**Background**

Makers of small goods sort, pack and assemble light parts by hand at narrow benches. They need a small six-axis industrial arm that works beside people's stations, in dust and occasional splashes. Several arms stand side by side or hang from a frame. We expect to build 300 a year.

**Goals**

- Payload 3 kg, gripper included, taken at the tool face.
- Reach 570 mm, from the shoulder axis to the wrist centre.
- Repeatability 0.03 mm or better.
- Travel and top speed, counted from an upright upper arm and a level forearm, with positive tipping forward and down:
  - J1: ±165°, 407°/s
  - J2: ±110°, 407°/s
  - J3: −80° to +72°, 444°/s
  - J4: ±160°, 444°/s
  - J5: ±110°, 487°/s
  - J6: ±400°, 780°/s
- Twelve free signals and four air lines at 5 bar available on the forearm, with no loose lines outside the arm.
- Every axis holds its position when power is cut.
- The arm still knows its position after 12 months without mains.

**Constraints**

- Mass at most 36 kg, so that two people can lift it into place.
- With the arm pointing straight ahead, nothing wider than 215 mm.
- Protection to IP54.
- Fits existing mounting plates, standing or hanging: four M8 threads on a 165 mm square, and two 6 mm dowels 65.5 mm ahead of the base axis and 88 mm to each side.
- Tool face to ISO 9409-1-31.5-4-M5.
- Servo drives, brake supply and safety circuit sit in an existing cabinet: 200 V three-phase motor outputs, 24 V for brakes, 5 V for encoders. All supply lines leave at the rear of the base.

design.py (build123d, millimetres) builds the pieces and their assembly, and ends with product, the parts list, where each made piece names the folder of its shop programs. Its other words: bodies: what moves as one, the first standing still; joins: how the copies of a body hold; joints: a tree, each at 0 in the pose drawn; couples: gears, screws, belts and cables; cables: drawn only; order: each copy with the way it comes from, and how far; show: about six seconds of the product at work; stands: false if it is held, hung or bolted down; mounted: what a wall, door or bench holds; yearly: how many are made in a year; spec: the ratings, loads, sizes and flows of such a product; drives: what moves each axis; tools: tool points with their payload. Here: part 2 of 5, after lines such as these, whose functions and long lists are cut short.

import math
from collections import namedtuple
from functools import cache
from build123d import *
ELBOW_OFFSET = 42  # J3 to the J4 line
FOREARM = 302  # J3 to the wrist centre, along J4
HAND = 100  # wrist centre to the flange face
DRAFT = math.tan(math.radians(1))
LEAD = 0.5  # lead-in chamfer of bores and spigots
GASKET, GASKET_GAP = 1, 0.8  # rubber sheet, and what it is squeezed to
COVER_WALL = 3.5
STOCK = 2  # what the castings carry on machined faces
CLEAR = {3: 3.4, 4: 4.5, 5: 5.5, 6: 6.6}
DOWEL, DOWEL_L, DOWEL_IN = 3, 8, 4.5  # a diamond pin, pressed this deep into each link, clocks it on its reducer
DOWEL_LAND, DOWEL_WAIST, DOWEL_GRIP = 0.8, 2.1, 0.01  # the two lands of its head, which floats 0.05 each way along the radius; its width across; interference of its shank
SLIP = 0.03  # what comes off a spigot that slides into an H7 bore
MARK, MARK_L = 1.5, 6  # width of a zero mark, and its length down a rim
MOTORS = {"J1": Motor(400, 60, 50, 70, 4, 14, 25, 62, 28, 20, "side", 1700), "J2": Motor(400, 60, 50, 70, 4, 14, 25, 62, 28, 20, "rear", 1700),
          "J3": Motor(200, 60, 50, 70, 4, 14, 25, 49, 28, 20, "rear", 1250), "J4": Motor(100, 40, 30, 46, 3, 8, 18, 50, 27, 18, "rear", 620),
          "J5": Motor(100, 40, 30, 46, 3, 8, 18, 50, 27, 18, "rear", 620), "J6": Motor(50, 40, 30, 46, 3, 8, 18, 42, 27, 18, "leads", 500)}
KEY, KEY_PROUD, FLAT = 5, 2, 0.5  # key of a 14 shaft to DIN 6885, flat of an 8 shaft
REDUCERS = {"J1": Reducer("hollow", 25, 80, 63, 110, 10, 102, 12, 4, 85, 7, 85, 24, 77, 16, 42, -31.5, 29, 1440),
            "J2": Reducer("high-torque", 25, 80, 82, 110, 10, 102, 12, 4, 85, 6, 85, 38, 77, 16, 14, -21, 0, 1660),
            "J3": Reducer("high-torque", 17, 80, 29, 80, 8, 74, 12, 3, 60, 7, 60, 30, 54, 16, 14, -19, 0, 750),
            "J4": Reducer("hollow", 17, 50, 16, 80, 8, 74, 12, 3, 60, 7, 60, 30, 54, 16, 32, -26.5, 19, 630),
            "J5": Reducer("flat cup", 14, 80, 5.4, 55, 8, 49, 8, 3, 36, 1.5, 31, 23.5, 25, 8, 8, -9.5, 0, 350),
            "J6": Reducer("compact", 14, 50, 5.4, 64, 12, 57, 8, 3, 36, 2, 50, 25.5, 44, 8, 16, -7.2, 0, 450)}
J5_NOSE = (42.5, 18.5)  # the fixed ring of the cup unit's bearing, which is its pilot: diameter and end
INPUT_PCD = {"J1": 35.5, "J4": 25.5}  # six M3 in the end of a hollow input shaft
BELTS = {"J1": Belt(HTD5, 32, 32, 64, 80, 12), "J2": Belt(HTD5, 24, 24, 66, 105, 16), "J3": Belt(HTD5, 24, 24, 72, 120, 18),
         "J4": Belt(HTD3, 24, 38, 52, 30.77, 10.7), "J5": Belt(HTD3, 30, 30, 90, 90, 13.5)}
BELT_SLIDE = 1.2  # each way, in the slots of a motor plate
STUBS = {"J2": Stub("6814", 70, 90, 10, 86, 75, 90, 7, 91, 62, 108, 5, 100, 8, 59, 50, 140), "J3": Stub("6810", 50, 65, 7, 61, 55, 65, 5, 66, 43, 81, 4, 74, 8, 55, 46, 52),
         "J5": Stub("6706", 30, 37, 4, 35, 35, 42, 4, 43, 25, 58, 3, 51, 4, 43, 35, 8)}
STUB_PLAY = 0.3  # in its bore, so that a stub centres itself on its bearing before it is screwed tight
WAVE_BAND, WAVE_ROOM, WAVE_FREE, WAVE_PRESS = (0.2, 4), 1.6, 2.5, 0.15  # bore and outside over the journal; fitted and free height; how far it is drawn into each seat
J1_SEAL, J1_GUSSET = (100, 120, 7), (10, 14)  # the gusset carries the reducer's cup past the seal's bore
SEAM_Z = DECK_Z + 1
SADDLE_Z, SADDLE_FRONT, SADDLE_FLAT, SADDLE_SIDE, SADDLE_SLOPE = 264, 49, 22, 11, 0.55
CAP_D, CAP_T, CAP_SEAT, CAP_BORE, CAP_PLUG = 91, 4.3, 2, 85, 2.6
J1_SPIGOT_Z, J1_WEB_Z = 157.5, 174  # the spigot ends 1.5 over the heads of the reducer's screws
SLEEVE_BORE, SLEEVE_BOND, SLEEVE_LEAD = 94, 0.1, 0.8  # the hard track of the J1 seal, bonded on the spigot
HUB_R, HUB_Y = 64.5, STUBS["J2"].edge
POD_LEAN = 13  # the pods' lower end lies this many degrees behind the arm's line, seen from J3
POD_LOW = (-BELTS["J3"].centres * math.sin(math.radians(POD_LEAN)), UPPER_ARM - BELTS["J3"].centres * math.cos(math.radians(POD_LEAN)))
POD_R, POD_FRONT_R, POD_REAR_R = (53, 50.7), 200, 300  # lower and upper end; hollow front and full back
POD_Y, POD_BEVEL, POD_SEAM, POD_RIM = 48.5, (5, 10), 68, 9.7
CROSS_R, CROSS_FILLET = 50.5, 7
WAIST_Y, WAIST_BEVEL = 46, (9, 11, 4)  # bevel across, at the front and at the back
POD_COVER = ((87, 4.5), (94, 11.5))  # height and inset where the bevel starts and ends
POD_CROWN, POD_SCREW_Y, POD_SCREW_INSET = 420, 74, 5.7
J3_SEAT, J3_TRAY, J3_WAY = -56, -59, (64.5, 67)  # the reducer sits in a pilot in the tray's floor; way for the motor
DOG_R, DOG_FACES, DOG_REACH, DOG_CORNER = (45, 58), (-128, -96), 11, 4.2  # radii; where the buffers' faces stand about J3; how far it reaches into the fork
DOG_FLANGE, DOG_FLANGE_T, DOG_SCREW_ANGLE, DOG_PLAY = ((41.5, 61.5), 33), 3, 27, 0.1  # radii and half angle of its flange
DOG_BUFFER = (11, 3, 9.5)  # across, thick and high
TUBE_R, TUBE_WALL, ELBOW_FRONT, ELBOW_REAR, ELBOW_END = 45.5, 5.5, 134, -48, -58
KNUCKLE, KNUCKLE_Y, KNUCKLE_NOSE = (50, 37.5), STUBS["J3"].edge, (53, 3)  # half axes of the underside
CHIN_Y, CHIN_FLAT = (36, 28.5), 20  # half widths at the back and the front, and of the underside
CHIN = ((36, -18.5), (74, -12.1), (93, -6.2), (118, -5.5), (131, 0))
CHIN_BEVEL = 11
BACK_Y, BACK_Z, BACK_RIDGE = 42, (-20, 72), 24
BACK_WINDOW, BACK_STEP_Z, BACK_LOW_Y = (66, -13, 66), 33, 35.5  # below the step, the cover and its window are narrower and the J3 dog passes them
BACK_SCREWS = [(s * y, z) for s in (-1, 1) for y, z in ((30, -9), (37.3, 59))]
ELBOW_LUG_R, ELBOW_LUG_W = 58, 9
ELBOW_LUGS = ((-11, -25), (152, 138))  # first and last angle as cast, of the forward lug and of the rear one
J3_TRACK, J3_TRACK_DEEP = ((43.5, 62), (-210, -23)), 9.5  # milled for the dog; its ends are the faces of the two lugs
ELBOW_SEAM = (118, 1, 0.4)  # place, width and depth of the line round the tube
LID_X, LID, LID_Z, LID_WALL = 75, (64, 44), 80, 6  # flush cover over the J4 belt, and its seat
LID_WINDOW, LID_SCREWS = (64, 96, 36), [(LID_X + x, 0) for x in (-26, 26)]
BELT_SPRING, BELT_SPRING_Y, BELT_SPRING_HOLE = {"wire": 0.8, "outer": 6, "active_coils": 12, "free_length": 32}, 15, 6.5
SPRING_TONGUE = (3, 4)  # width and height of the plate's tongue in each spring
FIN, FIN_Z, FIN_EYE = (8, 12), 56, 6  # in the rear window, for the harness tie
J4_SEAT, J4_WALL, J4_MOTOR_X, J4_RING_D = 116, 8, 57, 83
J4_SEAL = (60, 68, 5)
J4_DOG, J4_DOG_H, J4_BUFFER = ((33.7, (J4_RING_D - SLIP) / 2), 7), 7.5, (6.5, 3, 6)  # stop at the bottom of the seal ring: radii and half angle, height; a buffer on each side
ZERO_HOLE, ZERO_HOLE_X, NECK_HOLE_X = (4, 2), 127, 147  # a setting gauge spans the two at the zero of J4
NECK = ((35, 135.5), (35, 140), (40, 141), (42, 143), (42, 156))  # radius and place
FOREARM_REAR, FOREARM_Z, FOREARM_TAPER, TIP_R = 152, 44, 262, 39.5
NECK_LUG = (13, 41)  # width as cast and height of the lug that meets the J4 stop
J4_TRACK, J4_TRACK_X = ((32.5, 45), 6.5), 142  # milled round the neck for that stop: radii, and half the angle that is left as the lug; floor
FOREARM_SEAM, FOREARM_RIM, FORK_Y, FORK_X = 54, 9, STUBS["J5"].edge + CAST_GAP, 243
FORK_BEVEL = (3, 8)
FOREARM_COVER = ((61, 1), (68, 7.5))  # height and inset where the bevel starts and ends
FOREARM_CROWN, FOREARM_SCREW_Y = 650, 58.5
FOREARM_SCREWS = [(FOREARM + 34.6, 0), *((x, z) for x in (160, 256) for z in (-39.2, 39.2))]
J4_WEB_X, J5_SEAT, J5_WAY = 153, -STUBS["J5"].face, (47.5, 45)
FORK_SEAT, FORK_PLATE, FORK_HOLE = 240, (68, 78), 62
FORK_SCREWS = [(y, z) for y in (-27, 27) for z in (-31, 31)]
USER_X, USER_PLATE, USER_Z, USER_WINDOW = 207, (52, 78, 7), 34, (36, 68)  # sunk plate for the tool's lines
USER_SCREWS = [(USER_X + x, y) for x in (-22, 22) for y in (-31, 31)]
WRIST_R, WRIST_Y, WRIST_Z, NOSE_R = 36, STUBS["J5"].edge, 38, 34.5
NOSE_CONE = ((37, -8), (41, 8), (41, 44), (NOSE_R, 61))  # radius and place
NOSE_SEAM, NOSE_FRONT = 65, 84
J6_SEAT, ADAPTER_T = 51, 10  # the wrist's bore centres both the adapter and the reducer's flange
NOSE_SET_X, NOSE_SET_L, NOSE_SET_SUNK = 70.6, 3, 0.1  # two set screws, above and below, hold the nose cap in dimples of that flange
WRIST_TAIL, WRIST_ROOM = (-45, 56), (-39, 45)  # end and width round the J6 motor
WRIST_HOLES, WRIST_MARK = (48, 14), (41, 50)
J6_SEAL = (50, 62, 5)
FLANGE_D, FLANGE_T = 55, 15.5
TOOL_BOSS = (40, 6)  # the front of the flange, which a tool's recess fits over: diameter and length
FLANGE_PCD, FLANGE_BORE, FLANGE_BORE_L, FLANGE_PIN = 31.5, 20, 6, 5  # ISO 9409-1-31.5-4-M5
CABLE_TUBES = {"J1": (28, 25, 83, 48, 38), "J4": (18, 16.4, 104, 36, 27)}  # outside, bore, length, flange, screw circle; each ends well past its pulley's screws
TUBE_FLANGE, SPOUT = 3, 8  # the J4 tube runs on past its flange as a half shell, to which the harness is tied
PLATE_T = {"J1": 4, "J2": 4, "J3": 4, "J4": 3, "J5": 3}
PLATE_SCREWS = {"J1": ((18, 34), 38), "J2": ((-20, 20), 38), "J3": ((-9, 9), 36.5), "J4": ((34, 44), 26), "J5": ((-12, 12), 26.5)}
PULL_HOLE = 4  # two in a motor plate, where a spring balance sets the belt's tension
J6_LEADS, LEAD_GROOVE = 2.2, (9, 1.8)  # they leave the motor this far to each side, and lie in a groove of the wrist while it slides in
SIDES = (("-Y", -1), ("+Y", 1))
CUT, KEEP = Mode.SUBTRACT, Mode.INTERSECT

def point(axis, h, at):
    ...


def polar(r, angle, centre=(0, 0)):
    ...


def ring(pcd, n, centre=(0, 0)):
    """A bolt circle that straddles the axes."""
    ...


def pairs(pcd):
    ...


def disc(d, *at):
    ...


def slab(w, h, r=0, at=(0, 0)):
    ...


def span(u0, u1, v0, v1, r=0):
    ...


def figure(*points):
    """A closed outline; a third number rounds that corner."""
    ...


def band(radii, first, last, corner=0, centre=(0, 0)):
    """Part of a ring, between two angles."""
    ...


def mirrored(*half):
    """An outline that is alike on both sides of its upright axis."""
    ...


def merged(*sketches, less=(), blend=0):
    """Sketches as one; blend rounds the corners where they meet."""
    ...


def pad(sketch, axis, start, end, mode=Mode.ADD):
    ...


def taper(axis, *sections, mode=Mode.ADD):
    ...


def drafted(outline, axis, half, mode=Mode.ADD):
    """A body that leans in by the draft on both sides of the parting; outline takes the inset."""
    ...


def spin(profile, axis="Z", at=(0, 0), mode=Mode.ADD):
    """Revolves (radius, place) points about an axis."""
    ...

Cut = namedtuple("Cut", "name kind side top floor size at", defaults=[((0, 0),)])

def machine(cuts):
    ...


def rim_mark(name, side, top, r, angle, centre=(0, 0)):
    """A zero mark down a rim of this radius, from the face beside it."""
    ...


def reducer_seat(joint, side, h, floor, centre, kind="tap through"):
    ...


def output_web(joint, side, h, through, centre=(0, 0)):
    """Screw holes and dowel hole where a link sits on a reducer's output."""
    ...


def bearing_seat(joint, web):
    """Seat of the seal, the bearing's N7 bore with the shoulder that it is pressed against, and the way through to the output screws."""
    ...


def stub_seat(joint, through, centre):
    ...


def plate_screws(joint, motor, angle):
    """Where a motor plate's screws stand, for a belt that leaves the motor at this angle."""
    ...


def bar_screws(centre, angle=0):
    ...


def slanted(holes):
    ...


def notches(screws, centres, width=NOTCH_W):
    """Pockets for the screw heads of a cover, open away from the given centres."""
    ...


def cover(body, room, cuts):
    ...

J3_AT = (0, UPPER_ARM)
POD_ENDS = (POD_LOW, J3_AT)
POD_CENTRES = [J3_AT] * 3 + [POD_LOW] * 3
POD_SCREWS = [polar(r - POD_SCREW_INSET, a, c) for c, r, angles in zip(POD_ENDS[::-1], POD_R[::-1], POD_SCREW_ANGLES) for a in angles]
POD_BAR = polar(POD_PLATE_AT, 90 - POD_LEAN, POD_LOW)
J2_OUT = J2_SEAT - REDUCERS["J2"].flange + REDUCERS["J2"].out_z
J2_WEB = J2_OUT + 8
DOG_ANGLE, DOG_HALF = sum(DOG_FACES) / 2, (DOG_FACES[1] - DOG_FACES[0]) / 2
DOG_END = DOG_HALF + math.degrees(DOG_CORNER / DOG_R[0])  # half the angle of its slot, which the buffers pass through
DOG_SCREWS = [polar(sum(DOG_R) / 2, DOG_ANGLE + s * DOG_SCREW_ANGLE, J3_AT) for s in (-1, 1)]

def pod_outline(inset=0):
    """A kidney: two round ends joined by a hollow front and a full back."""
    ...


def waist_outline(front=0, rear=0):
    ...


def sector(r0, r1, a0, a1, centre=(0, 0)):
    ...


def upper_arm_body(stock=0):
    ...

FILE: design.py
@cache
def upper_arm_room():
    wall = 6.5
    with BuildPart() as room:
        y = STUBS["J2"].edge - STUBS["J2"].seal - STUBS["J2"].width - 5
        spin([(0, J2_WEB + STOCK), (HUB_R - wall - 1, J2_WEB + STOCK, 4), (HUB_R - wall - 1, y, 4), (0, y)], "Y")
        with BuildPart():
            half = [(WAIST_Y - WAIST_BEVEL[0] - 3, waist_outline(wall + 1, wall + 2)), (WAIST_Y - wall, waist_outline(wall + 8, wall + 4))]
            taper("Y", *((-y, s) for y, s in half[::-1]), *half)
            for y0, y1 in ((-HUB_Y, J2_WEB + STOCK + 1), (y - 1, HUB_Y)):
                pad(disc(2 * HUB_R - 16), "Y", y0, y1, CUT)
        r = POD_R[0] - POD_RIM
        spin([(0, J3_TRAY + 8), (CROSS_R - wall, J3_TRAY + 8, 4), (CROSS_R - wall, POD_Y - 4), (r - 1.5, POD_Y + 2), (r - 1.5, POD_SEAM - 5), (0, POD_SEAM - 5)], "Y", POD_LOW)
        pad(Pos(*POD_LOW) * Rot(0, 0, -POD_LEAN) * slab(*J3_WAY, 7), "Y", 5 - POD_SEAM, 0)
    return room.part


UPPER_ARM_CUTS = [
    Cut("J2 output pilot", "bore", "-Y", -HUB_Y, J2_OUT, REDUCERS["J2"].out_d),
    *output_web("J2", "-Y", J2_OUT, J2_WEB),
    Cut("J3 belt tray", "pocket", "-Y", -POD_SEAM, J3_TRAY, pod_outline(POD_RIM)),
    Cut("J3 reducer pilot", "bore", "-Y", J3_TRAY, J3_SEAT, REDUCERS["J3"].od, [J3_AT]),
    Cut("J3 output way", "recess", "-Y", J3_SEAT, -POD_Y, REDUCERS["J3"].out_d + 2, [J3_AT]),
    reducer_seat("J3", "-Y", J3_SEAT, -POD_Y, J3_AT),
    Cut("J3 motor plate threads", "tap through", "-Y", J3_TRAY, J3_TRAY + 8.5, 4, plate_screws("J3", POD_LOW, 90 - POD_LEAN)),
    Cut("slot for the J3 dog", "pocket", "-Y", J3_TRAY, 1.5 - POD_Y, band(DOG_R, DOG_ANGLE - DOG_END, DOG_ANGLE + DOG_END, DOG_CORNER, J3_AT)),
    Cut("J3 dog threads", "tap through", "-Y", J3_TRAY, -POD_Y, 4, DOG_SCREWS),
    Cut("right cover threads", "tap", "-Y", -POD_SEAM, 7.5 - POD_SEAM, 4, POD_SCREWS),
    rim_mark("J2 zero mark", "-Y", -HUB_Y, HUB_R - HUB_Y * DRAFT, 0),
    rim_mark("J3 zero mark", "-Y", -POD_SEAM, POD_R[1] - POD_SEAM * DRAFT, 90, J3_AT),
    *bearing_seat("J2", J2_WEB),
    Cut("harness tray", "pocket", "+Y", POD_SEAM, STUBS["J3"].face, pod_outline(POD_RIM)),
    *stub_seat("J3", POD_Y, J3_AT),
    Cut("left cover threads", "tap", "+Y", POD_SEAM, POD_SEAM - 7.5, 4, POD_SCREWS),
    Cut("coupling plate threads", "tap", "+Y", STUBS["J3"].face, STUBS["J3"].face - 6, 3, bar_screws(POD_BAR, -POD_LEAN)),
]
UPPER_ARM_SLANTS = [(point("Y", 7 - HUB_Y, polar(HUB_R - 0.8, s * a)), -point("Y", 0, polar(1, s * a)), 2, 1.5, 0) for a in (6, 12, 18) for s in (-1, 1)]  # ticks beside the zero


def make_upper_arm():
    with BuildPart() as arm:
        add(upper_arm_body())
        add(upper_arm_room(), mode=CUT)
        machine(UPPER_ARM_CUTS)
        slanted(UPPER_ARM_SLANTS)
    return arm.part


# z = 0 is the dog's seat in the belt tray, and the origin lies on J3
DOG_WALL = -POD_Y - J3_TRAY
DOG_TIP = -DOG_WALL - DOG_REACH
DOG_SEATS = merged(*(Rot(0, 0, s * DOG_HALF) * span(DOG_R[0] - 7, DOG_R[1] + 7, *sorted((-s * DOG_BUFFER[1], s * 12)), 5.5) for s in (-1, 1)))
DOG_CUTS = [Cut("buffer seats", "pocket", "-Z", DOG_TIP, -DOG_WALL, DOG_SEATS),
            Cut("screw holes", "drill", "+Z", DOG_FLANGE_T, 0, CLEAR[4], [polar(sum(DOG_R) / 2, s * DOG_SCREW_ANGLE) for s in (-1, 1)])]


def dog_flange():
    radii, half = DOG_FLANGE
    return band(radii, -half, half, 5)


def dog_plug():
    end = DOG_END - math.degrees(DOG_PLAY / DOG_R[0])
    return band((DOG_R[0] + DOG_PLAY, DOG_R[1] - DOG_PLAY), -end, end, DOG_CORNER)


def make_j3_stop_dog():
    with BuildPart() as dog:
        pad(dog_flange(), "Z", 0, DOG_FLANGE_T)
        pad(dog_plug(), "Z", 0, DOG_TIP)
        machine(DOG_CUTS)
    return dog.part


POD_COVER_RIM, POD_COVER_EDGE = POD_SEAM + GASKET_GAP, POD_SEAM * DRAFT


def pod_crown(inset):
    """The cover's face is part of a wide cylinder along the pod."""
    x, z = ((a + b) / 2 for a, b in zip(*POD_ENDS))
    return Pos(x - 4, POD_COVER[1][0] + 1 - POD_CROWN, z) * Rot(0, POD_LEAN, 0) * Rot(0, 0, -90) * Solid.make_cylinder(POD_CROWN - inset, 400, Plane.XY.offset(-200))


@cache
def pod_cover_body(s, stock=0):
    (bevel, bevel_in), (top, top_in) = POD_COVER
    with BuildPart() as body:
        taper("Y", (POD_COVER_RIM - stock, pod_outline(POD_COVER_EDGE - stock * 0.18)), (bevel, pod_outline(bevel_in)), (top + 2, pod_outline(top_in + 2)))
        add(pod_crown(0), mode=KEEP)
        if s < 0:
            mirror(about=Plane.XZ, mode=Mode.REPLACE)
    return body.part


@cache
def pod_cover_room(s):
    (bevel, bevel_in), (top, top_in), wall = *POD_COVER, COVER_WALL + 0.2
    with BuildPart() as room:
        taper("Y", (POD_COVER_RIM - 4, pod_outline(POD_COVER_EDGE + wall - 0.4)), (bevel - 1.5, pod_outline(bevel_in + wall - 0.3)), (top + 0.5, pod_outline(top_in + wall + 2)))
        add(pod_crown(COVER_WALL), mode=KEEP)
        for at in POD_SCREWS:
            spin([(0, POD_COVER_RIM - 5), (8.5, POD_COVER_RIM - 5), (9.2, top + 2), (0, top + 2)], "Y", at, CUT)
        if s < 0:
            mirror(about=Plane.XZ, mode=Mode.REPLACE)
    return room.part


def pod_cover_cuts(s):
    side = "+Y" if s > 0 else "-Y"
    return [Cut("head pockets", "pocket", side, s * (POD_COVER[1][0] + 1), s * POD_SCREW_Y, notches(POD_SCREWS, POD_CENTRES)),
            Cut("screw holes", "drill", side, s * POD_SCREW_Y, s * POD_SEAM, CLEAR[4], POD_SCREWS)]


def make_right_arm_cover():
    return cover(pod_cover_body(-1), pod_cover_room(-1), pod_cover_cuts(-1))


def make_left_arm_cover():
    return cover(pod_cover_body(1), pod_cover_room(1), pod_cover_cuts(1))


# ================================================================ elbow
J4_AT = (0, ELBOW_OFFSET)
J4_MOTOR = (0, ELBOW_OFFSET - BELTS["J4"].centres)
J4_PLATE_X = J4_MOTOR_X + PLATE_T["J4"]
J3_OUT = J3_SEAT - REDUCERS["J3"].flange + REDUCERS["J3"].out_z
J3_WEB = J3_OUT + 6
TUBE_TOP, BELT_SPRINGS = ELBOW_OFFSET + TUBE_R, [(J4_MOTOR_X + PLATE_T["J4"] / 2, s * BELT_SPRING_Y) for s in (-1, 1)]


def knuckle_outline(inset=0):
    a, b = (v - inset for v in KNUCKLE)
    top = polar(a - 1, 40)
    with BuildSketch() as sketch:
        with BuildLine():
            under = [(a * math.cos(math.radians(t)), -b * math.sin(math.radians(t))) for t in (12, 32, 52, 90, 128, 154, 180)]
            ThreePointArc(*under[:3])
            ThreePointArc(*under[2:5])
            ThreePointArc(*under[4:])
            ThreePointArc(under[-1], polar(a - 1, 110), top)
            Polyline(top, (KNUCKLE_NOSE[0] - inset, KNUCKLE_NOSE[1]), under[0])
        make_face()
    return sketch.sketch


def chin_outline(lift=0, inset=0):
    return figure(*((x - inset * (k > 2), z + lift) for k, (x, z) in enumerate(CHIN)), (CHIN[-1][0] - inset - 1, 30), (CHIN[0][0], 30))


def back_outline(inset=0):
    """Outline of the rear cover: a square-shouldered block under the ridge of the tube."""
    y, narrow, step, (low, high), lean = BACK_Y - inset, BACK_LOW_Y - inset, BACK_STEP_Z + inset / 2, BACK_Z, BACK_Y * DRAFT
    block = mirrored((0, low + inset), (narrow, low + inset + lean, 6), (narrow, step, 4), (y, step + y - narrow, 4), (y, high - inset - lean, 7), (0, high - inset))
    r, ridge = TUBE_R - inset, BACK_RIDGE - inset
    return merged(block, merged(disc(2 * r, J4_AT), less=[span(ridge, 60, -20, 100), span(-60, -ridge, -20, 100), span(-60, 60, -20, ELBOW_OFFSET)]))


def back_window(side=0, end=0):
    """The J4 motor goes in through it; it narrows beside the dog's track and again at the lower screws."""
    (width, low, high), (y, z) = BACK_WINDOW, BACK_SCREWS[-2]
    return mirrored((y - 6 - side, low + end, 4), (y - 6 - side, z + 4, 3), (y - side, z + 11, 3), (y - side, BACK_STEP_Z - 3, 3), (width / 2 - side, BACK_STEP_Z + 2, 3), (width / 2 - side, high - end, 6))


@cache
def elbow_body(stock=0):
    extra = stock + bool(stock)
    with BuildPart() as body:
        front = ELBOW_FRONT + extra
        x, wide, deep = ELBOW_SEAM
        seam = [(TUBE_R, x - wide / 2), (TUBE_R - deep, x), (TUBE_R, x + wide / 2)]
        spin([(0, ELBOW_END), (TUBE_R, ELBOW_END), *seam, (TUBE_R, ELBOW_FRONT - 1.5), (TUBE_R - 1.5, ELBOW_FRONT), *([(TUBE_R - 2, front - 1)] if stock else []), (0, front)], "X", J4_AT)
        z = BACK_Z[1]
        for s in (-1, 1):  # scoops beside the ridge
            taper("Y", *((s * y, figure((ELBOW_END - 1, z - y * DRAFT), (-6, z - y * DRAFT, 14), (14, z + 17 - y * DRAFT), (ELBOW_END - 1, z + 17))) for y in (BACK_RIDGE, 50)), mode=CUT)
        y, low, lean = BACK_Y, BACK_Z[0], BACK_Y * DRAFT
        block = lambda y, top, r: figure((0, low), (y, low + lean * y / BACK_Y, 6), (y, top - lean * y / BACK_Y, r), (0, top), (-y, top - lean * y / BACK_Y, r), (-y, low + lean * y / BACK_Y, 6))
        taper("X", (ELBOW_END, block(y, z, 7)), (-12, block(y, z, 7)), (8, block(y - 7, z - 4, 7)))
        drafted(knuckle_outline, "Y", KNUCKLE_Y + stock)
        with BuildPart():
            half = [(CHIN_FLAT, chin_outline(CHIN_FLAT * DRAFT, 0.4)), (CHIN_Y[0], chin_outline(CHIN_BEVEL, 5))]
            taper("Y", *((-y, s) for y, s in half[::-1]), (0, chin_outline()), *half)
            plan = [(CHIN[0][0] - 1, CHIN_Y[0] + 12), (KNUCKLE_NOSE[0] + 2, CHIN_Y[0] - 0.5), (CHIN[3][0], CHIN_Y[1]), (ELBOW_FRONT, CHIN_FLAT + 2)]
            pad(figure(*plan, *((x, -y) for x, y in plan[::-1])), "Z", -30, 40, KEEP)
        for first, last in ELBOW_LUGS:
            lug = lambda s: sector(40, ELBOW_LUG_R - s, first - math.degrees(s / ELBOW_LUG_R), last + math.degrees(s / ELBOW_LUG_R))
            taper("Y", (-KNUCKLE_Y - stock, lug(1.5 * (ELBOW_LUG_W + stock) * DRAFT)), (ELBOW_LUG_W - KNUCKLE_Y, lug(0)))
        if stock:
            drafted(lambda s: span(ELBOW_REAR - extra + s, 200, -60, 100), "Y", 55, KEEP)
        else:
            pad(span(ELBOW_REAR, 200, -60, 100), "Y", -55, 55, KEEP)
    return body.part


def lid_window():
    rear, front, width = LID_WINDOW
    return span(rear, front, -width / 2, width / 2, 5)


@cache
def elbow_room(stock=0):
    wall, inner = 4, STUBS["J3"].edge - STUBS["J3"].seal - STUBS["J3"].width - 4
    (width, low, high), frame = BACK_WINDOW, ELBOW_REAR + 12
    with BuildPart() as room:
        r = TUBE_R - TUBE_WALL
        spin([(0, 14), (r, 22), (r, J4_SEAT - J4_WALL, 3), (0, J4_SEAT - J4_WALL)], "X", J4_AT)
        pad(knuckle_outline(5.5), "Y", -30, inner)
        pad(slab(100, 100), "X", ELBOW_REAR, frame, CUT)
        pad(span(-width / 2, width / 2, 20, high, 6), "X", frame, 30)
        pad(span(-width / 2, width / 2, low, 40, 6), "X", frame, -20)
        pad(back_window(), "X", ELBOW_REAR - 5, frame)
        pad(span(-BACK_RIDGE + 5, BACK_RIDGE - 5, 50, ELBOW_OFFSET + r - 5, 6), "X", ELBOW_REAR + 8, 30)
        chin = lambda lift: figure((30, CHIN[0][1] + lift + 0.3), (40, CHIN[0][1] + lift + 0.7), (J4_PLATE_X + 1, CHIN[0][1] + lift + 3.4), *((x, z + lift) for x, z in CHIN[1:3]),
                                   (J4_SEAT - J4_WALL - 6, CHIN[3][1] + lift), (J4_SEAT - J4_WALL - 6, 30), (30, 30))
        half = [(CHIN_FLAT - 0.5, chin(wall)), (CHIN_Y[1] - wall + 0.5, chin(wall + 4.5))]
        taper("Y", *((-y, s) for y, s in half[::-1]), *half)
        pad(disc(73), "Y", -60, J3_WEB + STOCK, CUT)  # bosses round J3
        pad(disc(75), "Y", inner - 0.5, 60, CUT)
        pad(span(LID_X - LID[0] / 2 - 4, J4_SEAT, -LID[1], LID[1]), "Z", LID_Z - LID_WALL, TUBE_TOP, CUT)  # wall under the belt cover
        pad(lid_window(), "Z", LID_Z - 2 * LID_WALL, TUBE_TOP + 2)
        pad(span(-FIN[1] / 2, FIN[1] / 2, FIN_Z, high + 6, 3), "X", ELBOW_REAR - 6, ELBOW_REAR + FIN[0], CUT)
        (near, far), y = PLATE_SCREWS["J4"]
        for s in (-1, 1):  # lugs for the motor plate, with a pad that is milled
            z = J4_MOTOR[1]
            pad(span(*sorted((s * (y - 4.5), s * 50)), z + near - 6, z + far + 6, 3), "X", J4_PLATE_X + 1.5, J4_PLATE_X + 9, CUT)
            pad(slab(8, far - near + 9, 3.9, (s * y, z + (near + far) / 2)), "X", J4_PLATE_X - stock, J4_PLATE_X + 3, CUT)
    return room.part


J4_RING_X = J4_SEAT + REDUCERS["J4"].flange
ELBOW_CUTS = [
    Cut("J3 output pilot", "bore", "-Y", -KNUCKLE_Y, J3_OUT, REDUCERS["J3"].out_d),
    *output_web("J3", "-Y", J3_OUT, J3_WEB + 1),
    *bearing_seat("J3", J3_WEB),
    Cut("track of the J3 dog", "pocket", "-Y", -KNUCKLE_Y, J3_TRACK_DEEP - KNUCKLE_Y, band(J3_TRACK[0], *J3_TRACK[1], DOG_CORNER)),
    Cut("J3 zero mark", "mark", "-Y", -KNUCKLE_Y, 4 - KNUCKLE_Y, MARK, [(0, POD_R[1] + k) for k in (2, 7)]),
    *(Cut("J4 zero hole", "spot", side, s * TUBE_R, s * (TUBE_R - ZERO_HOLE[1]), ZERO_HOLE[0], [(ZERO_HOLE_X, ELBOW_OFFSET)]) for side, s in SIDES),
    Cut("belt cover seat", "pocket", "+Z", TUBE_TOP, LID_Z, slab(LID[0] + 0.6, LID[1] + 0.6, 6.3, (LID_X, 0))),
    Cut("belt cover threads", "tap through", "+Z", LID_Z, LID_Z - LID_WALL, 3, LID_SCREWS),
    Cut("spring holes", "drill", "+Z", LID_Z, LID_Z - LID_WALL, BELT_SPRING_HOLE, BELT_SPRINGS),
    Cut("eye for the tie", "drill", "-X", ELBOW_REAR, ELBOW_REAR + FIN[0], FIN_EYE, [(0, FIN_Z + FIN_EYE)]),
    Cut("J4 seal ring bore", "bore", "+X", ELBOW_FRONT, J4_RING_X - 1, J4_RING_D, [J4_AT]),
    Cut("J4 reducer seat", "recess", "+X", J4_RING_X - 1, J4_SEAT, REDUCERS["J4"].od + 0.6, [J4_AT]),
    Cut("J4 reducer pilot", "bore", "+X", J4_SEAT, J4_SEAT - J4_WALL, REDUCERS["J4"].cover_d, [J4_AT]),
    reducer_seat("J4", "+X", J4_SEAT, J4_SEAT - J4_WALL + 0.5, J4_AT, "tap"),  # two end in the wall under the belt cover
    Cut("rear cover threads", "tap", "-X", ELBOW_REAR, ELBOW_REAR + 7.5, 4, BACK_SCREWS),
    Cut("J4 motor plate threads", "tap through", "-X", J4_PLATE_X, J4_PLATE_X + 9, 3, plate_screws("J4", J4_MOTOR, 90)),
]


def make_elbow_housing():
    with BuildPart() as elbow:
        add(elbow_body())
        add(elbow_room(), mode=CUT)
        machine(ELBOW_CUTS)
    return elbow.part


BACK_SCREW_X = ELBOW_REAR - 4.3


@cache
def elbow_cover_body(stock=0):
    with BuildPart() as body:
        taper("X", (ELBOW_REAR - GASKET_GAP + stock, back_outline(-stock * 0.08)), (ELBOW_END + 2.5, back_outline(0.6)), (ELBOW_END, back_outline(3)))
    return body.part


@cache
def elbow_cover_room():
    with BuildPart() as room:
        taper("X", *((x, back_window(5 + s, s)) for x, s in ((ELBOW_REAR + 3, 0), (ELBOW_END + COVER_WALL, 0.6))))
        fillet(room.edges().group_by(Axis.X)[0], 2)
    return room.part


ELBOW_COVER_CUTS = [Cut("head pockets", "pocket", "-X", ELBOW_END, BACK_SCREW_X, notches(BACK_SCREWS, [(0, z) for _, z in BACK_SCREWS], 9)),
                    Cut("screw holes", "drill", "-X", BACK_SCREW_X, ELBOW_REAR, CLEAR[4], BACK_SCREWS)]


def make_elbow_cover():
    return cover(elbow_cover_body(), elbow_cover_room(), ELBOW_COVER_CUTS)


# z = 0 is the belt cover's underside; its top is part of the elbow's tube
LID_SEAT = LID_Z + GASKET_GAP
LID_T, LID_SINK = TUBE_TOP - LID_SEAT, 3.2
LID_CUTS = [Cut("screw holes", "drill", "+Z", LID_T, 0, CLEAR[3], LID_SCREWS), Cut("head seats", "spot", "+Z", LID_T, LID_T - LID_SINK, 6, LID_SCREWS)]


def lid_outline():
    return slab(*LID, 6, (LID_X, 0))


def make_belt_cover():
    with BuildPart() as lid:
        pad(lid_outline(), "Z", 0, LID_T + 1)
        pad(disc(2 * TUBE_R, (0, LID_T - TUBE_R)), "X", 0, ELBOW_FRONT, KEEP)
        machine(LID_CUTS)
    return lid.part


# ================================================================ forearm
J5_AT = (FOREARM, 0)
J5_MOTOR = (FOREARM - BELTS["J5"].centres, 0)
FOREARM_BAR = (FORK_SEAT - 1.5, 4)
J4_OUT = J4_SEAT + REDUCERS["J4"].out_z


def forearm_outline(inset=0, rear=FOREARM_REAR, tip=None, corner=0):
    """Parallel, then a long sweep into the round tip; tip draws the tip back further than the inset."""
    z, r = FOREARM_Z - inset, TIP_R - inset
    x = FOREARM - (tip - inset if tip else 0)
    run = x - FOREARM_TAPER
    sweep = (run * run + z * z - r * r) / (2 * (z - r))
    angle = math.degrees(math.atan2(sweep - z, run))
    touch, half = polar(r, angle, (x, 0)), polar(sweep, (angle + 90) / 2, (FOREARM_TAPER, z - sweep))
    under = lambda p: (p[0], -p[1])
    with BuildSketch() as sketch:
        with BuildLine():
            Polyline((FOREARM_TAPER, z), (rear, z), (rear, -z), (FOREARM_TAPER, -z))
            ThreePointArc((FOREARM_TAPER, -z), under(half), under(touch))
            ThreePointArc(under(touch), (x + r, 0), touch)
            ThreePointArc(touch, half, (FOREARM_TAPER, z))
        make_face()
        if corner:
            fillet(sketch.vertices().group_by(Axis.X)[0], corner)
    return sketch.sketch


def forearm_tray(inset=0):
    return forearm_outline(FOREARM_RIM + inset, FOREARM_REAR + 13 + inset, corner=6.5 - inset)


@cache
def forearm_body(stock=0):
    side = FOREARM_SEAM + stock + bool(stock)
    with BuildPart() as body:
        pad(forearm_outline(rear=FOREARM_REAR - 2), "Y", -side, side)
        drafted(lambda s: span(FOREARM_REAR - 0.8 + s, 400, *((s - side, side - s) if stock else (-60, 60))), "Z", FOREARM_Z + 1, KEEP)
        drafted(lambda s: span(FORK_X - s, 400, -FORK_Y - s, FORK_Y + s, 3), "Z", FOREARM_Z + 1, CUT)
        with BuildPart(mode=CUT):  # bevel inside the cheeks
            inset, high = FORK_BEVEL
            pad(span(FORK_X + 1, 400, -50, 50), "Y", FORK_Y - 1, FORK_Y + high + 1)
            taper("Y", (FORK_Y - 1, forearm_outline(inset + 0.4)), (FORK_Y + high + 1, forearm_outline(-0.4)), mode=CUT)
            mirror(about=Plane.XZ)
        spin([(0, NECK[0][1] - stock - bool(stock)), (NECK[0][0], NECK[0][1] - stock), *NECK[1:], (0, NECK[-1][1])], "X")
        lug = lambda s: span(NECK[0][1] - stock + s * bool(stock), NECK[3][1] + 1, s - NECK_LUG[0] / 2, NECK_LUG[0] / 2 - s)
        taper("Z", (NECK[0][0] - 3, lug(0)), (NECK_LUG[1], lug(0.2)))
    return body.part

@cache
def forearm_room():
    wall = 6
    with BuildPart() as room:
        pad(span(J5_SEAT + 7, -J5_SEAT - 7, wall - FOREARM_Z, FOREARM_Z - wall, 5), "X", J4_WEB_X + STOCK, FORK_SEAT - wall)
        pad(span(-50, 50, -50, FORK_SCREWS[0][1] + 5), "X", FORK_SEAT - wall - 3, FORK_SEAT, CUT)  # rib behind the fork plate's threads
        pad(slab(USER_PLATE[0] + 10, 100, 0, (USER_X, 0)), "Z", USER_Z - 6, 50, CUT)  # boss under the user plate
        pad(slab(*USER_WINDOW, 5, (USER_X, 0)), "Z", 20, FOREARM_Z + 3)
        pad(slab(*J5_WAY, 5, J5_MOTOR), "Y", -FOREARM_SEAM - 5, 0)
        pad(span(FOREARM_REAR + 17, FORK_SEAT - wall - 1, -30, 26, 6), "Y", 0, FOREARM_SEAM + 5)
        pad(disc(FORK_HOLE + 1), "X", J4_WEB_X + STOCK + 1, FORK_SEAT - wall - 4)
        pad(disc(FORK_HOLE - 2 * STOCK), "X", FORK_SEAT - 2 * wall, FORK_X + 1)
    return room.part


FOREARM_CUTS = [
    Cut("J4 output pilot", "bore", "-X", NECK[0][1], J4_OUT, REDUCERS["J4"].out_d),
    Cut("track of the J4 stop", "pocket", "-X", NECK[0][1], J4_TRACK_X, band(J4_TRACK[0], 90 + J4_TRACK[1], 450 - J4_TRACK[1], 3.1)),
    Cut("cable tube bore", "bore", "-X", J4_OUT, J4_WEB_X + 3, CABLE_TUBES["J4"][0]),
    *output_web("J4", "-X", J4_OUT, J4_WEB_X),
    Cut("cable tube threads", "tap through", "-X", J4_OUT, J4_WEB_X, 3, ring(CABLE_TUBES["J4"][4], 4)),
    Cut("fork plate seat", "pocket", "+X", FORK_X + 0.5, FORK_SEAT, slab(FORK_PLATE[0] + 1, FORK_PLATE[1] + 1, 10.5)),
    Cut("J4 screw seat", "deep", "+X", FORK_SEAT, J4_WEB_X, FORK_HOLE),
    Cut("fork plate threads", "tap", "+X", FORK_SEAT, FORK_SEAT - 6, 3, FORK_SCREWS),
    Cut("J5 belt tray", "pocket", "-Y", -FOREARM_SEAM, J5_SEAT, forearm_tray()),
    Cut("J5 reducer pilot", "bore", "-Y", J5_SEAT, -FORK_Y, J5_NOSE[0], [J5_AT]),
    reducer_seat("J5", "-Y", J5_SEAT, -FORK_Y, J5_AT),
    Cut("J5 motor plate threads", "tap", "-Y", J5_SEAT, J5_SEAT + 6, 3, plate_screws("J5", J5_MOTOR, 0)),
    Cut("right cover threads", "tap", "-Y", -FOREARM_SEAM, 7.5 - FOREARM_SEAM, 4, FOREARM_SCREWS),
    Cut("harness tray", "pocket", "+Y", FOREARM_SEAM, -J5_SEAT, forearm_tray()),
    *stub_seat("J5", FORK_Y, J5_AT),
    Cut("left cover threads", "tap", "+Y", FOREARM_SEAM, FOREARM_SEAM - 7.5, 4, FOREARM_SCREWS),
    Cut("lead plate threads", "tap", "+Y", -J5_SEAT, -J5_SEAT - 6, 3, bar_screws(FOREARM_BAR, 90)),
    *(Cut("J4 zero hole", "spot", side, s * NECK[-1][0], s * (NECK[-1][0] - ZERO_HOLE[1]), ZERO_HOLE[0], [(NECK_HOLE_X, 0)]) for side, s in SIDES),
    rim_mark("J5 zero mark", "+Y", FOREARM_SEAM, TIP_R, 0, J5_AT),
    Cut("user plate seat", "pocket", "+Z", FOREARM_Z, USER_Z, slab(USER_PLATE[0] + 1, USER_PLATE[1] + 1, 6.5, (USER_X, 0))),
    Cut("user plate threads", "tap through", "+Z", USER_Z, USER_Z - 6, 3, USER_SCREWS),
]


def make_forearm():
    with BuildPart() as forearm:
        add(forearm_body())
        add(forearm_room(), mode=CUT)
        machine(FOREARM_CUTS)
    return forearm.part


def forearm_crown(inset):
    """Seen from above, the cover is straight and then falls away toward the tip."""
    start, top = FOREARM_TAPER - 12, FOREARM_COVER[1][0]
    end = polar(FOREARM_CROWN - inset, 80, (start, top - FOREARM_CROWN))
    with BuildSketch() as sketch:
        with BuildLine():
            RadiusArc((start, top - inset), end, FOREARM_CROWN - inset)
            Polyline(end, (end[0], 0), (100, 0), (100, top - inset), (start, top - inset))
        make_face()
    return sketch.sketch


def forearm_section(inset, rear, tip=None):
    return forearm_outline(inset, FOREARM_REAR + rear, tip, 3)


@cache
def forearm_cover_body(stock=0):
    """The left one; the right is the same piece turned over."""
    (bevel, bevel_in), (top, top_in) = FOREARM_COVER
    with BuildPart() as body:
        rim, skirt = FOREARM_SEAM + GASKET_GAP, forearm_section(-0.2, -0.2)
        taper("Y", *[(rim - stock, skirt)] * bool(stock), (rim, forearm_section(0, 0)), (bevel, forearm_section(bevel_in, 1, bevel_in + 1)),
              (top + 0.5, forearm_section(top_in + 0.5, 3.5, top_in + 7)))
        pad(forearm_crown(0), "Z", -50, 50, KEEP)
    return body.part


@cache
def forearm_cover_room():
    (bevel, bevel_in), (top, top_in), w = *FOREARM_COVER, COVER_WALL
    with BuildPart() as room:
        taper("Y", (FOREARM_SEAM - 3, forearm_section(w, w + 1)), (bevel - 1.5, forearm_section(bevel_in + w, w + 2, bevel_in + w + 1)),
              (top - 0.5, forearm_section(top_in + w + 2, w + 4, top_in + w + 8)))
        pad(forearm_crown(3), "Z", -50, 50, KEEP)
        for at in FOREARM_SCREWS:
            spin([(0, FOREARM_SEAM - 4), (8, FOREARM_SEAM - 4), (8.5, top + 2), (0, top + 2)], "Y", at, CUT)
    return room.part


FOREARM_COVER_CUTS = [Cut("head pockets", "pocket", "+Y", FOREARM_COVER[1][0], FOREARM_SCREW_Y, notches(FOREARM_SCREWS, [J5_AT, *((x + 25 * (x < 200), 0) for x, _ in FOREARM_SCREWS[1:])], 10)),
                      Cut("screw holes", "drill", "+Y", FOREARM_SCREW_Y, FOREARM_SEAM, CLEAR[4], FOREARM_SCREWS)]


def make_forearm_cover():
    return cover(forearm_cover_body(), forearm_cover_room(), FOREARM_COVER_CUTS)


# ================================================================ wrist
J5_OUT = J5_SEAT - REDUCERS["J5"].flange + REDUCERS["J5"].out_z
J5_WEB, J5_CLEAR = J5_OUT + 4, J5_SEAT - REDUCERS["J5"].flange + J5_NOSE[1] + 1


@cache
def wrist_body(stock=0):
    side, front = WRIST_Y + stock + bool(stock), NOSE_SEAM + stock
    with BuildPart() as body:
        end = [(NOSE_R, front), (0, front + 1)] if stock else [(NOSE_R, front - 0.4), (NOSE_R - 0.4, front), (0, front)]
        spin([(0, NOSE_CONE[0][1] - 1), NOSE_CONE[0], *((*p, 14) for p in NOSE_CONE[1:]), *end], "X")
        pad(slab(200, 100), "Z", -WRIST_Z, WRIST_Z, KEEP)
        pad(disc(2 * WRIST_R), "Y", -side - 1, side + 1)
        if stock:
            drafted(lambda s: span(-60, 100, s - side, side - s), "Z", WRIST_Z + 1, KEEP)
        else:
            pad(slab(200, 100), "Y", -side, side, KEEP)
        tail, width = WRIST_TAIL
        drafted(lambda s: span(tail + s, 0, s - width / 2, width / 2 - s, 6), "Z", width / 2)
    return body.part


@cache
def wrist_room():
    with BuildPart() as room:
        pad(slab(WRIST_ROOM[1], WRIST_ROOM[1], 5), "X", WRIST_ROOM[0], NOSE_SEAM + 5)
        pad(slab(2 * LEAD_GROOVE[1] + 2, LEAD_GROOVE[0], 2, (WRIST_ROOM[1] / 2 - 1, 0)), "X", 0, NOSE_SEAM + 5)
    return room.part


WRIST_CUTS = [
    Cut("room for the reducer's nose", "recess", "-Y", -WRIST_Y, J5_CLEAR, J5_NOSE[0] + 2),
    Cut("J5 output pilot", "bore", "-Y", J5_CLEAR, J5_OUT, REDUCERS["J5"].out_d),
    *output_web("J5", "-Y", J5_OUT, J5_WEB + 1),
    *bearing_seat("J5", J5_WEB),
    Cut("bracket threads", "tap", "+Y", WRIST_Y, WRIST_Y - 4, 3, [(WRIST_HOLES[0], s * WRIST_HOLES[1]) for s in (-1, 1)]),
    Cut("J5 zero mark", "mark", "+Y", WRIST_Y, WRIST_Y - 0.6, MARK, [(x, 0) for x in WRIST_MARK]),
    Cut("J6 adapter bore", "bore", "+X", NOSE_SEAM, J6_SEAT, REDUCERS["J6"].od),
    Cut("J6 reducer threads", "tap", "+X", J6_SEAT, J6_SEAT - 9, 3, pairs(REDUCERS["J6"].pcd)),
]


def make_wrist_body():
    with BuildPart() as wrist:
        add(wrist_body())
        add(wrist_room(), mode=CUT)
        machine(WRIST_CUTS)
    return wrist.part


# ================================================================ turned pieces; profiles are (radius, place), outside then inside
def stub_profile(joint):
    """z = 0 is the flange's seat; the stub reaches down into the inner link."""
    s = STUBS[joint]
    neck, shoulder = s.edge + 2 - s.face, s.edge - s.seal - s.face
    end, journal, pilot = shoulder - WAVE_ROOM - s.width, (s.d - SLIP) / 2, (s.pilot - STUB_PLAY) / 2
    outside = [(journal - LEAD, end), (journal, end + LEAD), (journal, shoulder), (s.neck / 2 - 0.4, shoulder), (s.neck / 2, shoulder + 1), (s.neck / 2, neck), (pilot - LEAD, neck),
               (pilot, neck + LEAD), (pilot, 0), (s.flange_d / 2, 0), (s.flange_d / 2, s.flange - LEAD), (s.flange_d / 2 - LEAD, s.flange)]
    return outside + [(s.bore / 2 + 2, s.flange), (s.bore / 2, s.flange - 2), (s.bore / 2, end + 1), (s.bore / 2 + 1, end)]


def stub_cuts(joint):
    s = STUBS[joint]
    return [Cut("screw holes", "drill", "+Z", s.flange, 0, CLEAR[3], ring(s.pcd, s.n)), Cut("jacking threads", "tap through", "+Z", s.flange, 0, 3, [(k * s.pcd / 2, 0) for k in (-1, 1)])]


def turned(profile, cuts=()):
    with BuildPart() as piece:
        spin(profile)
        machine(cuts)
    return piece.part


def make_j2_stub():
    return turned(stub_profile("J2"), stub_cuts("J2"))


def make_j3_stub():
    return turned(stub_profile("J3"), stub_cuts("J3"))


def make_j5_stub():
    return turned(stub_profile("J5"), stub_cuts("J5"))


def tube_profile(joint):
    """z = 0 is the flange's seat; both mouths are eased for the harness."""
    d, bore, length, flange, _ = CABLE_TUBES[joint]
    r, end, top, ease = (d - SLIP) / 2, TUBE_FLANGE - length, TUBE_FLANGE + SPOUT, (d - bore) / 4
    mouth = [(d / 2, TUBE_FLANGE), (d / 2, top), (bore / 2 + ease, top), (bore / 2, top - 2 * ease)] if joint == "J4" else [(bore / 2 + 2, TUBE_FLANGE), (bore / 2, TUBE_FLANGE - 2)]
    return [(r - 0.2, end), (r, end + 0.4), (r, 0), (flange / 2, 0), (flange / 2, TUBE_FLANGE), *mouth, (bore / 2, end + 2 * ease), (bore / 2 + ease, end)]


def tube_cuts(joint):
    d, *_, pcd = CABLE_TUBES[joint]
    shell = Cut("half of the spout", "pocket", "+Z", TUBE_FLANGE + SPOUT, TUBE_FLANGE, span(-d / 2 - 4, d / 2 + 4, 0, d / 2 + 4, 3.5))
    return [*[shell] * (joint == "J4"), Cut("screw holes", "drill", "+Z", TUBE_FLANGE, 0, CLEAR[3], ring(pcd, 4))]


def make_j1_cable_tube():
    return turned(tube_profile("J1"), tube_cuts("J1"))


def make_j4_cable_tube():
    return turned(tube_profile("J4"), tube_cuts("J4"))


SLEEVE_L, SLEEVE_R = SEAM_Z - J1_SPIGOT_Z, J1_SEAL[0] / 2
SLEEVE_PROFILE = [(SLEEVE_R - SLEEVE_LEAD / 2, 0), (SLEEVE_R, SLEEVE_LEAD), (SLEEVE_R, SLEEVE_L), (SLEEVE_BORE / 2 + LEAD, SLEEVE_L), (SLEEVE_BORE / 2, SLEEVE_L - LEAD), (SLEEVE_BORE / 2, 0)]


def make_j1_seal_sleeve():
    return turned(SLEEVE_PROFILE)


CAP_Z, CAP_GRIP, CAP_LIP = SADDLE_Z - CAP_SEAT, 0.09, (1.5, 2.7)  # the rim is undercut, so that a blade lifts the cap
CAP_PROFILE = [((CAP_BORE + CAP_GRIP) / 2 - LEAD, -CAP_PLUG), ((CAP_BORE + CAP_GRIP) / 2, LEAD - CAP_PLUG), ((CAP_BORE + CAP_GRIP) / 2, 0), (CAP_D / 2 - CAP_LIP[0], 0),
               (CAP_D / 2 - CAP_LIP[0], CAP_LIP[1]), (CAP_D / 2, CAP_LIP[1]), (CAP_D / 2, CAP_T - LEAD), (CAP_D / 2 - LEAD, CAP_T), (0, CAP_T), (0, -CAP_PLUG)]


def make_shoulder_cap():
    return turned(CAP_PROFILE)


RING_T, RING_SINK = ELBOW_FRONT - J4_RING_X, 3.2
RING_PROFILE = [((J4_RING_D - SLIP) / 2 - LEAD, 0), ((J4_RING_D - SLIP) / 2, LEAD), ((J4_RING_D - SLIP) / 2, RING_T), (J4_SEAL[0] / 2 + 0.75, RING_T), (J4_SEAL[0] / 2 + 0.75, J4_SEAL[2]),
                (J4_SEAL[1] / 2, J4_SEAL[2]), (J4_SEAL[1] / 2, 0.3), (J4_SEAL[1] / 2 + 0.3, 0)]
RING_HOLES = ring(REDUCERS["J4"].pcd, REDUCERS["J4"].n)
RING_CUTS = [Cut("screw holes", "drill", "+Z", RING_T, 0, CLEAR[3], RING_HOLES), Cut("head seats", "spot", "+Z", RING_T, RING_T - RING_SINK, 6, RING_HOLES)]


def j4_dog():
    radii, half = J4_DOG
    return band(radii, -90 - half, half - 90)


def make_j4_seal_ring():
    with BuildPart() as seal_ring:
        spin(RING_PROFILE)
        pad(j4_dog(), "Z", RING_T, RING_T + J4_DOG_H)
        machine(RING_CUTS)
    return seal_ring.part


ADAPTER_R, ADAPTER_KEY_Z, ADAPTER_STEP = (REDUCERS["J6"].od - SLIP) / 2, 5.3, ADAPTER_T - REDUCERS["J6"].cover - 0.5
ADAPTER_PROFILE = [(ADAPTER_R - LEAD, 0), (ADAPTER_R, LEAD), (ADAPTER_R, ADAPTER_T), (REDUCERS["J6"].cover_d / 2 + 0.3, ADAPTER_T), (REDUCERS["J6"].cover_d / 2, ADAPTER_T - 0.3),
                   (REDUCERS["J6"].cover_d / 2, ADAPTER_STEP), (MOTORS["J6"].spigot / 2, ADAPTER_STEP), (MOTORS["J6"].spigot / 2, LEAD), (MOTORS["J6"].spigot / 2 + LEAD, 0)]
ADAPTER_CUTS = [Cut("reducer screw holes", "drill", "+Z", ADAPTER_T, 0, CLEAR[3], pairs(REDUCERS["J6"].pcd)), Cut("motor screw holes", "sink", "+Z", ADAPTER_T, 0, 3, ring(MOTORS["J6"].pcd, 4)),
                Cut("way to the set screw", "drill", "+X", ADAPTER_R + 0.1, MOTORS["J6"].spigot / 2 - 1, 3.4, [(0, ADAPTER_KEY_Z)])]


def make_j6_adapter():
    return turned(ADAPTER_PROFILE, ADAPTER_CUTS)


NOSE_L, NOSE_SEAL_Z, NOSE_BORE = NOSE_FRONT - NOSE_SEAM, 12, REDUCERS["J6"].od / 2
NOSE_PROFILE = [(NOSE_R - 0.4, 0), (NOSE_R, 0.4), (NOSE_R, NOSE_L - 2), (NOSE_R - 2, NOSE_L), (J6_SEAL[0] / 2 + 1, NOSE_L), (J6_SEAL[0] / 2 + 1, NOSE_SEAL_Z + J6_SEAL[2]),
                (J6_SEAL[1] / 2, NOSE_SEAL_Z + J6_SEAL[2]), (J6_SEAL[1] / 2, NOSE_SEAL_Z + 0.4), (NOSE_BORE, NOSE_SEAL_Z - 0.6), (NOSE_BORE, LEAD), (NOSE_BORE + LEAD, 0)]
NOSE_CUTS = [*(Cut("set screw thread", "tap through", side, s * NOSE_R, s * (NOSE_BORE - 0.5), 3, [(0, NOSE_SET_X - NOSE_SEAM)]) for side, s in SIDES),
             Cut("J6 zero mark", "mark", "+Z", NOSE_L, NOSE_L - 0.5, MARK, [(0, r) for r in (FLANGE_D / 2 + 1, NOSE_R - 1)])]


def make_nose_cap():
    return turned(NOSE_PROFILE, NOSE_CUTS)


# z = 0 is the tool face; the pin hole lies on -y
J6_FLANGE_X = J6_SEAT + ADAPTER_T
J6_OUT = J6_FLANGE_X + REDUCERS["J6"].out_z
FLANGE_WEB, FLANGE_SINK = HAND - J6_OUT, TOOL_BOSS[1] + 3.5  # the screw heads lie behind the boss, and their seats notch its edge
FLANGE_PROFILE = [(FLANGE_D / 2 - 0.3, -FLANGE_T), (FLANGE_D / 2, 0.3 - FLANGE_T), (FLANGE_D / 2, -TOOL_BOSS[1] - LEAD), (FLANGE_D / 2 - LEAD, -TOOL_BOSS[1]),
                  (TOOL_BOSS[0] / 2, -TOOL_BOSS[1]), (TOOL_BOSS[0] / 2, -LEAD), (TOOL_BOSS[0] / 2 - LEAD, 0), (FLANGE_BORE / 2 + LEAD, 0), (FLANGE_BORE / 2, -LEAD),
                  (FLANGE_BORE / 2, -FLANGE_BORE_L), (FLANGE_BORE / 2 - 2, -FLANGE_BORE_L), (FLANGE_BORE / 2 - 2, -FLANGE_WEB), (REDUCERS["J6"].out_d / 2, -FLANGE_WEB),
                  (REDUCERS["J6"].out_d / 2, 0.3 - FLANGE_T), (REDUCERS["J6"].out_d / 2 + 0.3, -FLANGE_T)]
FLANGE_CUTS = [Cut("tool threads", "tap through", "+Z", 0, -FLANGE_WEB, 5, ring(FLANGE_PCD, 4)), Cut("tool pin hole", "ream", "+Z", 0, -FLANGE_WEB, FLANGE_PIN, [(0, -FLANGE_PCD / 2)]),
               Cut("screw holes", "drill", "+Z", 0, -FLANGE_WEB, CLEAR[3], pairs(REDUCERS["J6"].out_pcd)), Cut("head seats", "spot", "+Z", 0, -FLANGE_SINK, 6, pairs(REDUCERS["J6"].out_pcd)),
               Cut("dowel hole", "pin", "-Z", -FLANGE_WEB, DOWEL_IN - FLANGE_WEB, DOWEL - DOWEL_GRIP, [(REDUCERS["J6"].out_pcd / 2, 0)]), rim_mark("J6 zero mark", "-Z", -FLANGE_T, FLANGE_D / 2, 90)]


def make_tool_flange():
    return turned(FLANGE_PROFILE, FLANGE_CUTS)


# ================================================================ pulleys and belts
def pitch_r(tooth, n):
    return n * tooth.pitch / (2 * math.pi)


def groove(tooth, n):
    """One groove of a pulley, on +x."""
    tip = pitch_r(tooth, n) - tooth.land
    root = tip - tooth.depth
    with BuildSketch() as sketch:
        with BuildLine():
            Polyline((root + tooth.root_r, tooth.root_r), (tip - 0.3, tooth.mouth / 2), (tip + 0.5, tooth.mouth / 2 + 0.3), (tip + 0.5, -tooth.mouth / 2 - 0.3), (tip - 0.3, -tooth.mouth / 2), (root + tooth.root_r, -tooth.root_r))
            ThreePointArc((root + tooth.root_r, -tooth.root_r), (root, 0), (root + tooth.root_r, tooth.root_r))
        make_face()
    return sketch.sketch


def grooves(tooth, n):
    with BuildSketch() as sketch:
        with PolarLocations(0, n):
            add(groove(tooth, n))
    return sketch.sketch


# pulleys on the hollow input shafts: z = 0 is the shaft's end; web behind it, recess over it, length of the teeth, and their end
HOLLOW_PULLEYS = {"J1": (7, 21.5, 11.5, "+Z"), "J4": (25, 3, 7.3, "-Z")}


def hollow_pulley_profile(joint):
    """The belt goes on from behind: at J1 over a hub below the grooves' roots, at J4 up to a drum that serves as its flange."""
    (web, recess, teeth, side), r, belt = HOLLOW_PULLEYS[joint], REDUCERS[joint], BELTS[joint]
    tip = pitch_r(belt.tooth, belt.driven) - belt.tooth.land
    rear, step, front = (tip - belt.tooth.depth - 0.2, recess - teeth, tip) if side == "+Z" else (tip, teeth - web, tip + belt.tooth.rim)
    return [(rear, -web), (rear, step), (front, step), (front, recess), (r.in_d / 2 + 0.3, recess), (r.in_d / 2, recess - 0.3), (r.in_d / 2, 0), (r.bore / 2, 0), (r.bore / 2, -web)]


def hollow_pulley_cuts(joint):
    web, _, _, side = HOLLOW_PULLEYS[joint]
    return [Cut("screw holes", "drill", side, *((0, -web) if side == "+Z" else (-web, 0)), CLEAR[3], ring(INPUT_PCD[joint], 6))]


def hollow_pulley(joint):
    web, recess, teeth, side = HOLLOW_PULLEYS[joint]
    with BuildPart() as pulley:
        spin(hollow_pulley_profile(joint))
        pad(grooves(BELTS[joint].tooth, BELTS[joint].driven), "Z", *((recess, recess - teeth) if side == "+Z" else (-web, teeth - web)), CUT)
        machine(hollow_pulley_cuts(joint))
    return pulley.part


def make_j1_pulley():
    return hollow_pulley("J1")


def make_j4_pulley():
    return hollow_pulley("J4")


def shaft_section(d):
    """A 14 shaft with its key, or an 8 shaft with its flat, on +x."""
    return merged(disc(d), span(0, d / 2 + KEY_PROUD, -KEY / 2, KEY / 2)) if d > 10 else merged(disc(d), less=[span(d / 2 - FLAT, d, -d, d)])


def set_screw(d):
    """Thread, length and the radius that its tip bears on, for a shaft of this diameter."""
    return (4, 6, d / 2 + KEY_PROUD) if d > 10 else (3, 4, d / 2 - FLAT)


@cache
def make_pulley(tooth, n, bore, flanges):
    """Bought, with its set screw between the teeth; z = 0 is the belt's middle, and the first flange is on the motor's side."""
    tip, half = pitch_r(tooth, n) - tooth.land, tooth.face / 2
    with BuildPart() as pulley:
        pad(merged(disc(2 * tip), less=[grooves(tooth, n)]), "Z", -half, half)
        for s in (-1, 1)[:flanges]:
            pad(disc(2 * (tip + tooth.rim)), "Z", s * half, s * (half + tooth.flange))
        pad(merged(disc(bore), span(0, bore / 2 + KEY_PROUD + 0.3, -KEY / 2, KEY / 2)) if bore > 10 else disc(bore), "Z", -10, 10, CUT)
        pad(disc(set_screw(bore)[0]), "X", 0, tip + 1, CUT)
    return pulley.part


def belt_geometry(belt):
    r1, r2 = pitch_r(belt.tooth, belt.driver), pitch_r(belt.tooth, belt.driven)
    lean = math.asin((r1 - r2) / belt.centres)
    return r1, r2, lean, belt.centres * math.cos(lean)


def belt_point(belt, s, h):
    """The point s along the loop, clockwise from the top of the motor's pulley, and h outside the pitch line."""
    r1, r2, a, run = belt_geometry(belt)
    if s < run:
        return (r1 + h) * math.sin(a) + s * math.cos(a), (r1 + h) * math.cos(a) - s * math.sin(a)
    if (s := s - run) < r2 * (math.pi - 2 * a):
        return polar(r2 + h, math.degrees(math.pi / 2 - a - s / r2), (belt.centres, 0))
    if (s := s - r2 * (math.pi - 2 * a)) < run:
        return belt.centres + (r2 + h) * math.sin(a) - s * math.cos(a), -(r2 + h) * math.cos(a) - s * math.sin(a)
    return polar(r1 + h, math.degrees(a - math.pi / 2 - (s - run) / r1))


def phases(belt):
    """The angles at which the two pulleys' grooves take the belt's teeth."""
    r1, r2, a, run = belt_geometry(belt)
    return 90 - math.degrees(a) + 180 / belt.driver, 90 - math.degrees(a + (belt.tooth.pitch / 2 - run % belt.tooth.pitch) / r2)


def make_belt(joint):
    belt = BELTS[joint]
    tooth, (r1, r2, a, _) = belt.tooth, belt_geometry(belt)
    half = [(u, -tooth.land - depth) for u, depth in tooth.outline]
    inside = [belt_point(belt, (k + 0.5) * tooth.pitch + u, h) for k in range(belt.teeth) for u, h in [(-u, h) for u, h in half[::-1]] + half]
    one, two = polar(r1 + tooth.back, 90 - math.degrees(a)), polar(r2 + tooth.back, 90 - math.degrees(a), (belt.centres, 0))
    with BuildPart() as band:
        with BuildLine(Plane.XY.offset(-tooth.width / 2)) as back:
            Line(one, two)
            ThreePointArc(two, (belt.centres + r2 + tooth.back, 0), (two[0], -two[1]))
            Line((two[0], -two[1]), (one[0], -one[1]))
            ThreePointArc((one[0], -one[1]), (-r1 - tooth.back, 0), one)
        extrude(Face(back.wire(), [Wire.make_polygon([(x, y, -tooth.width / 2) for x, y in inside])]), amount=tooth.width, dir=(0, 0, 1))
    return band.part


# ================================================================ plates and gaskets; each lies on z = 0
J4_EARS = PLATE_SCREWS["J4"][0][1] + 8
SPRING_SEAT = J4_EARS - SPRING_TONGUE[1]
BELT_SPRING_L = LID_SEAT - J4_MOTOR[1] - SPRING_SEAT


def motor_plate_outline(joint):
    """x runs along the belt, from the motor's axis."""
    m, ((near, far), y) = MOTORS[joint], PLATE_SCREWS[joint]
    both_sides = lambda *half: figure(*half, *((p[0], -p[1], *p[2:]) for p in half[::-1]))
    outline = {"J1": lambda: both_sides((-31, 31, 5), (near - 7, 31, 2), (near - 7, y + 6, 5), (far + 7, y + 6, 5)),
               "J2": lambda: slab(66, 2 * y + 9.4, 6),
               "J3": lambda: merged(disc(84.6), less=[span(-60, -33, -50, 50), span(33, 60, -50, 50)]),
               "J4": lambda: both_sides((-20.3, 21.5, 6), (near - 5.5, 21.5, 1.5), (near - 5.5, y + 5, 3), (J4_EARS, y + 5, 3)),
               "J5": lambda: slab(44, 2 * y + 10, 4)}[joint]()
    with BuildSketch() as plate:
        add(outline)
        Circle(m.spigot / 2, mode=CUT)
        with Locations(*plate_screws(joint, (0, 0), 0)):
            SlotCenterToCenter(2 * BELT_SLIDE, CLEAR[m.screw], mode=CUT)
        if joint == "J4":
            with Locations((BELTS[joint].centres + 20, 0)):
                SlotCenterToCenter(40, 22, mode=CUT)  # open, so that the plate comes away from the harness
            with Locations(*((J4_EARS, s * (BELT_SPRING_Y + k * SPRING_TONGUE[0])) for s in (-1, 1) for k in (-1, 1))):
                Rectangle(2 * SPRING_TONGUE[1], SPRING_TONGUE[0], mode=CUT)  # seats of the springs, on both sides of their tongues
        else:
            add(disc(PULL_HOLE, *((far + 1, s * 12) if joint == "J1" else (0, s * y) for s in (-1, 1))), mode=CUT)
    return plate.sketch


def motor_plate_cuts(joint):
    m = MOTORS[joint]
    return [Cut("motor screw holes", "sink", "+Z", PLATE_T[joint], 0, m.screw, ring(m.pcd, 4))]


def plate(outline, thickness, cuts=()):
    with BuildPart() as piece:
        pad(outline, "Z", 0, thickness)
        machine(cuts)
    return piece.part


def motor_plate(joint):
    return plate(motor_plate_outline(joint), PLATE_T[joint], motor_plate_cuts(joint))


def make_j1_motor_plate():
    return motor_plate("J1")


def make_j2_motor_plate():
    return motor_plate("J2")


def make_j3_motor_plate():
    return motor_plate("J3")


def make_j4_motor_plate():
    return motor_plate("J4")


def make_j5_motor_plate():
    return motor_plate("J5")


def make_j4_belt_spring():
    outer = BELT_SPRING["outer"]
    return plate(merged(disc(outer), less=[disc(outer - 2 * BELT_SPRING["wire"])]), BELT_SPRING_L)
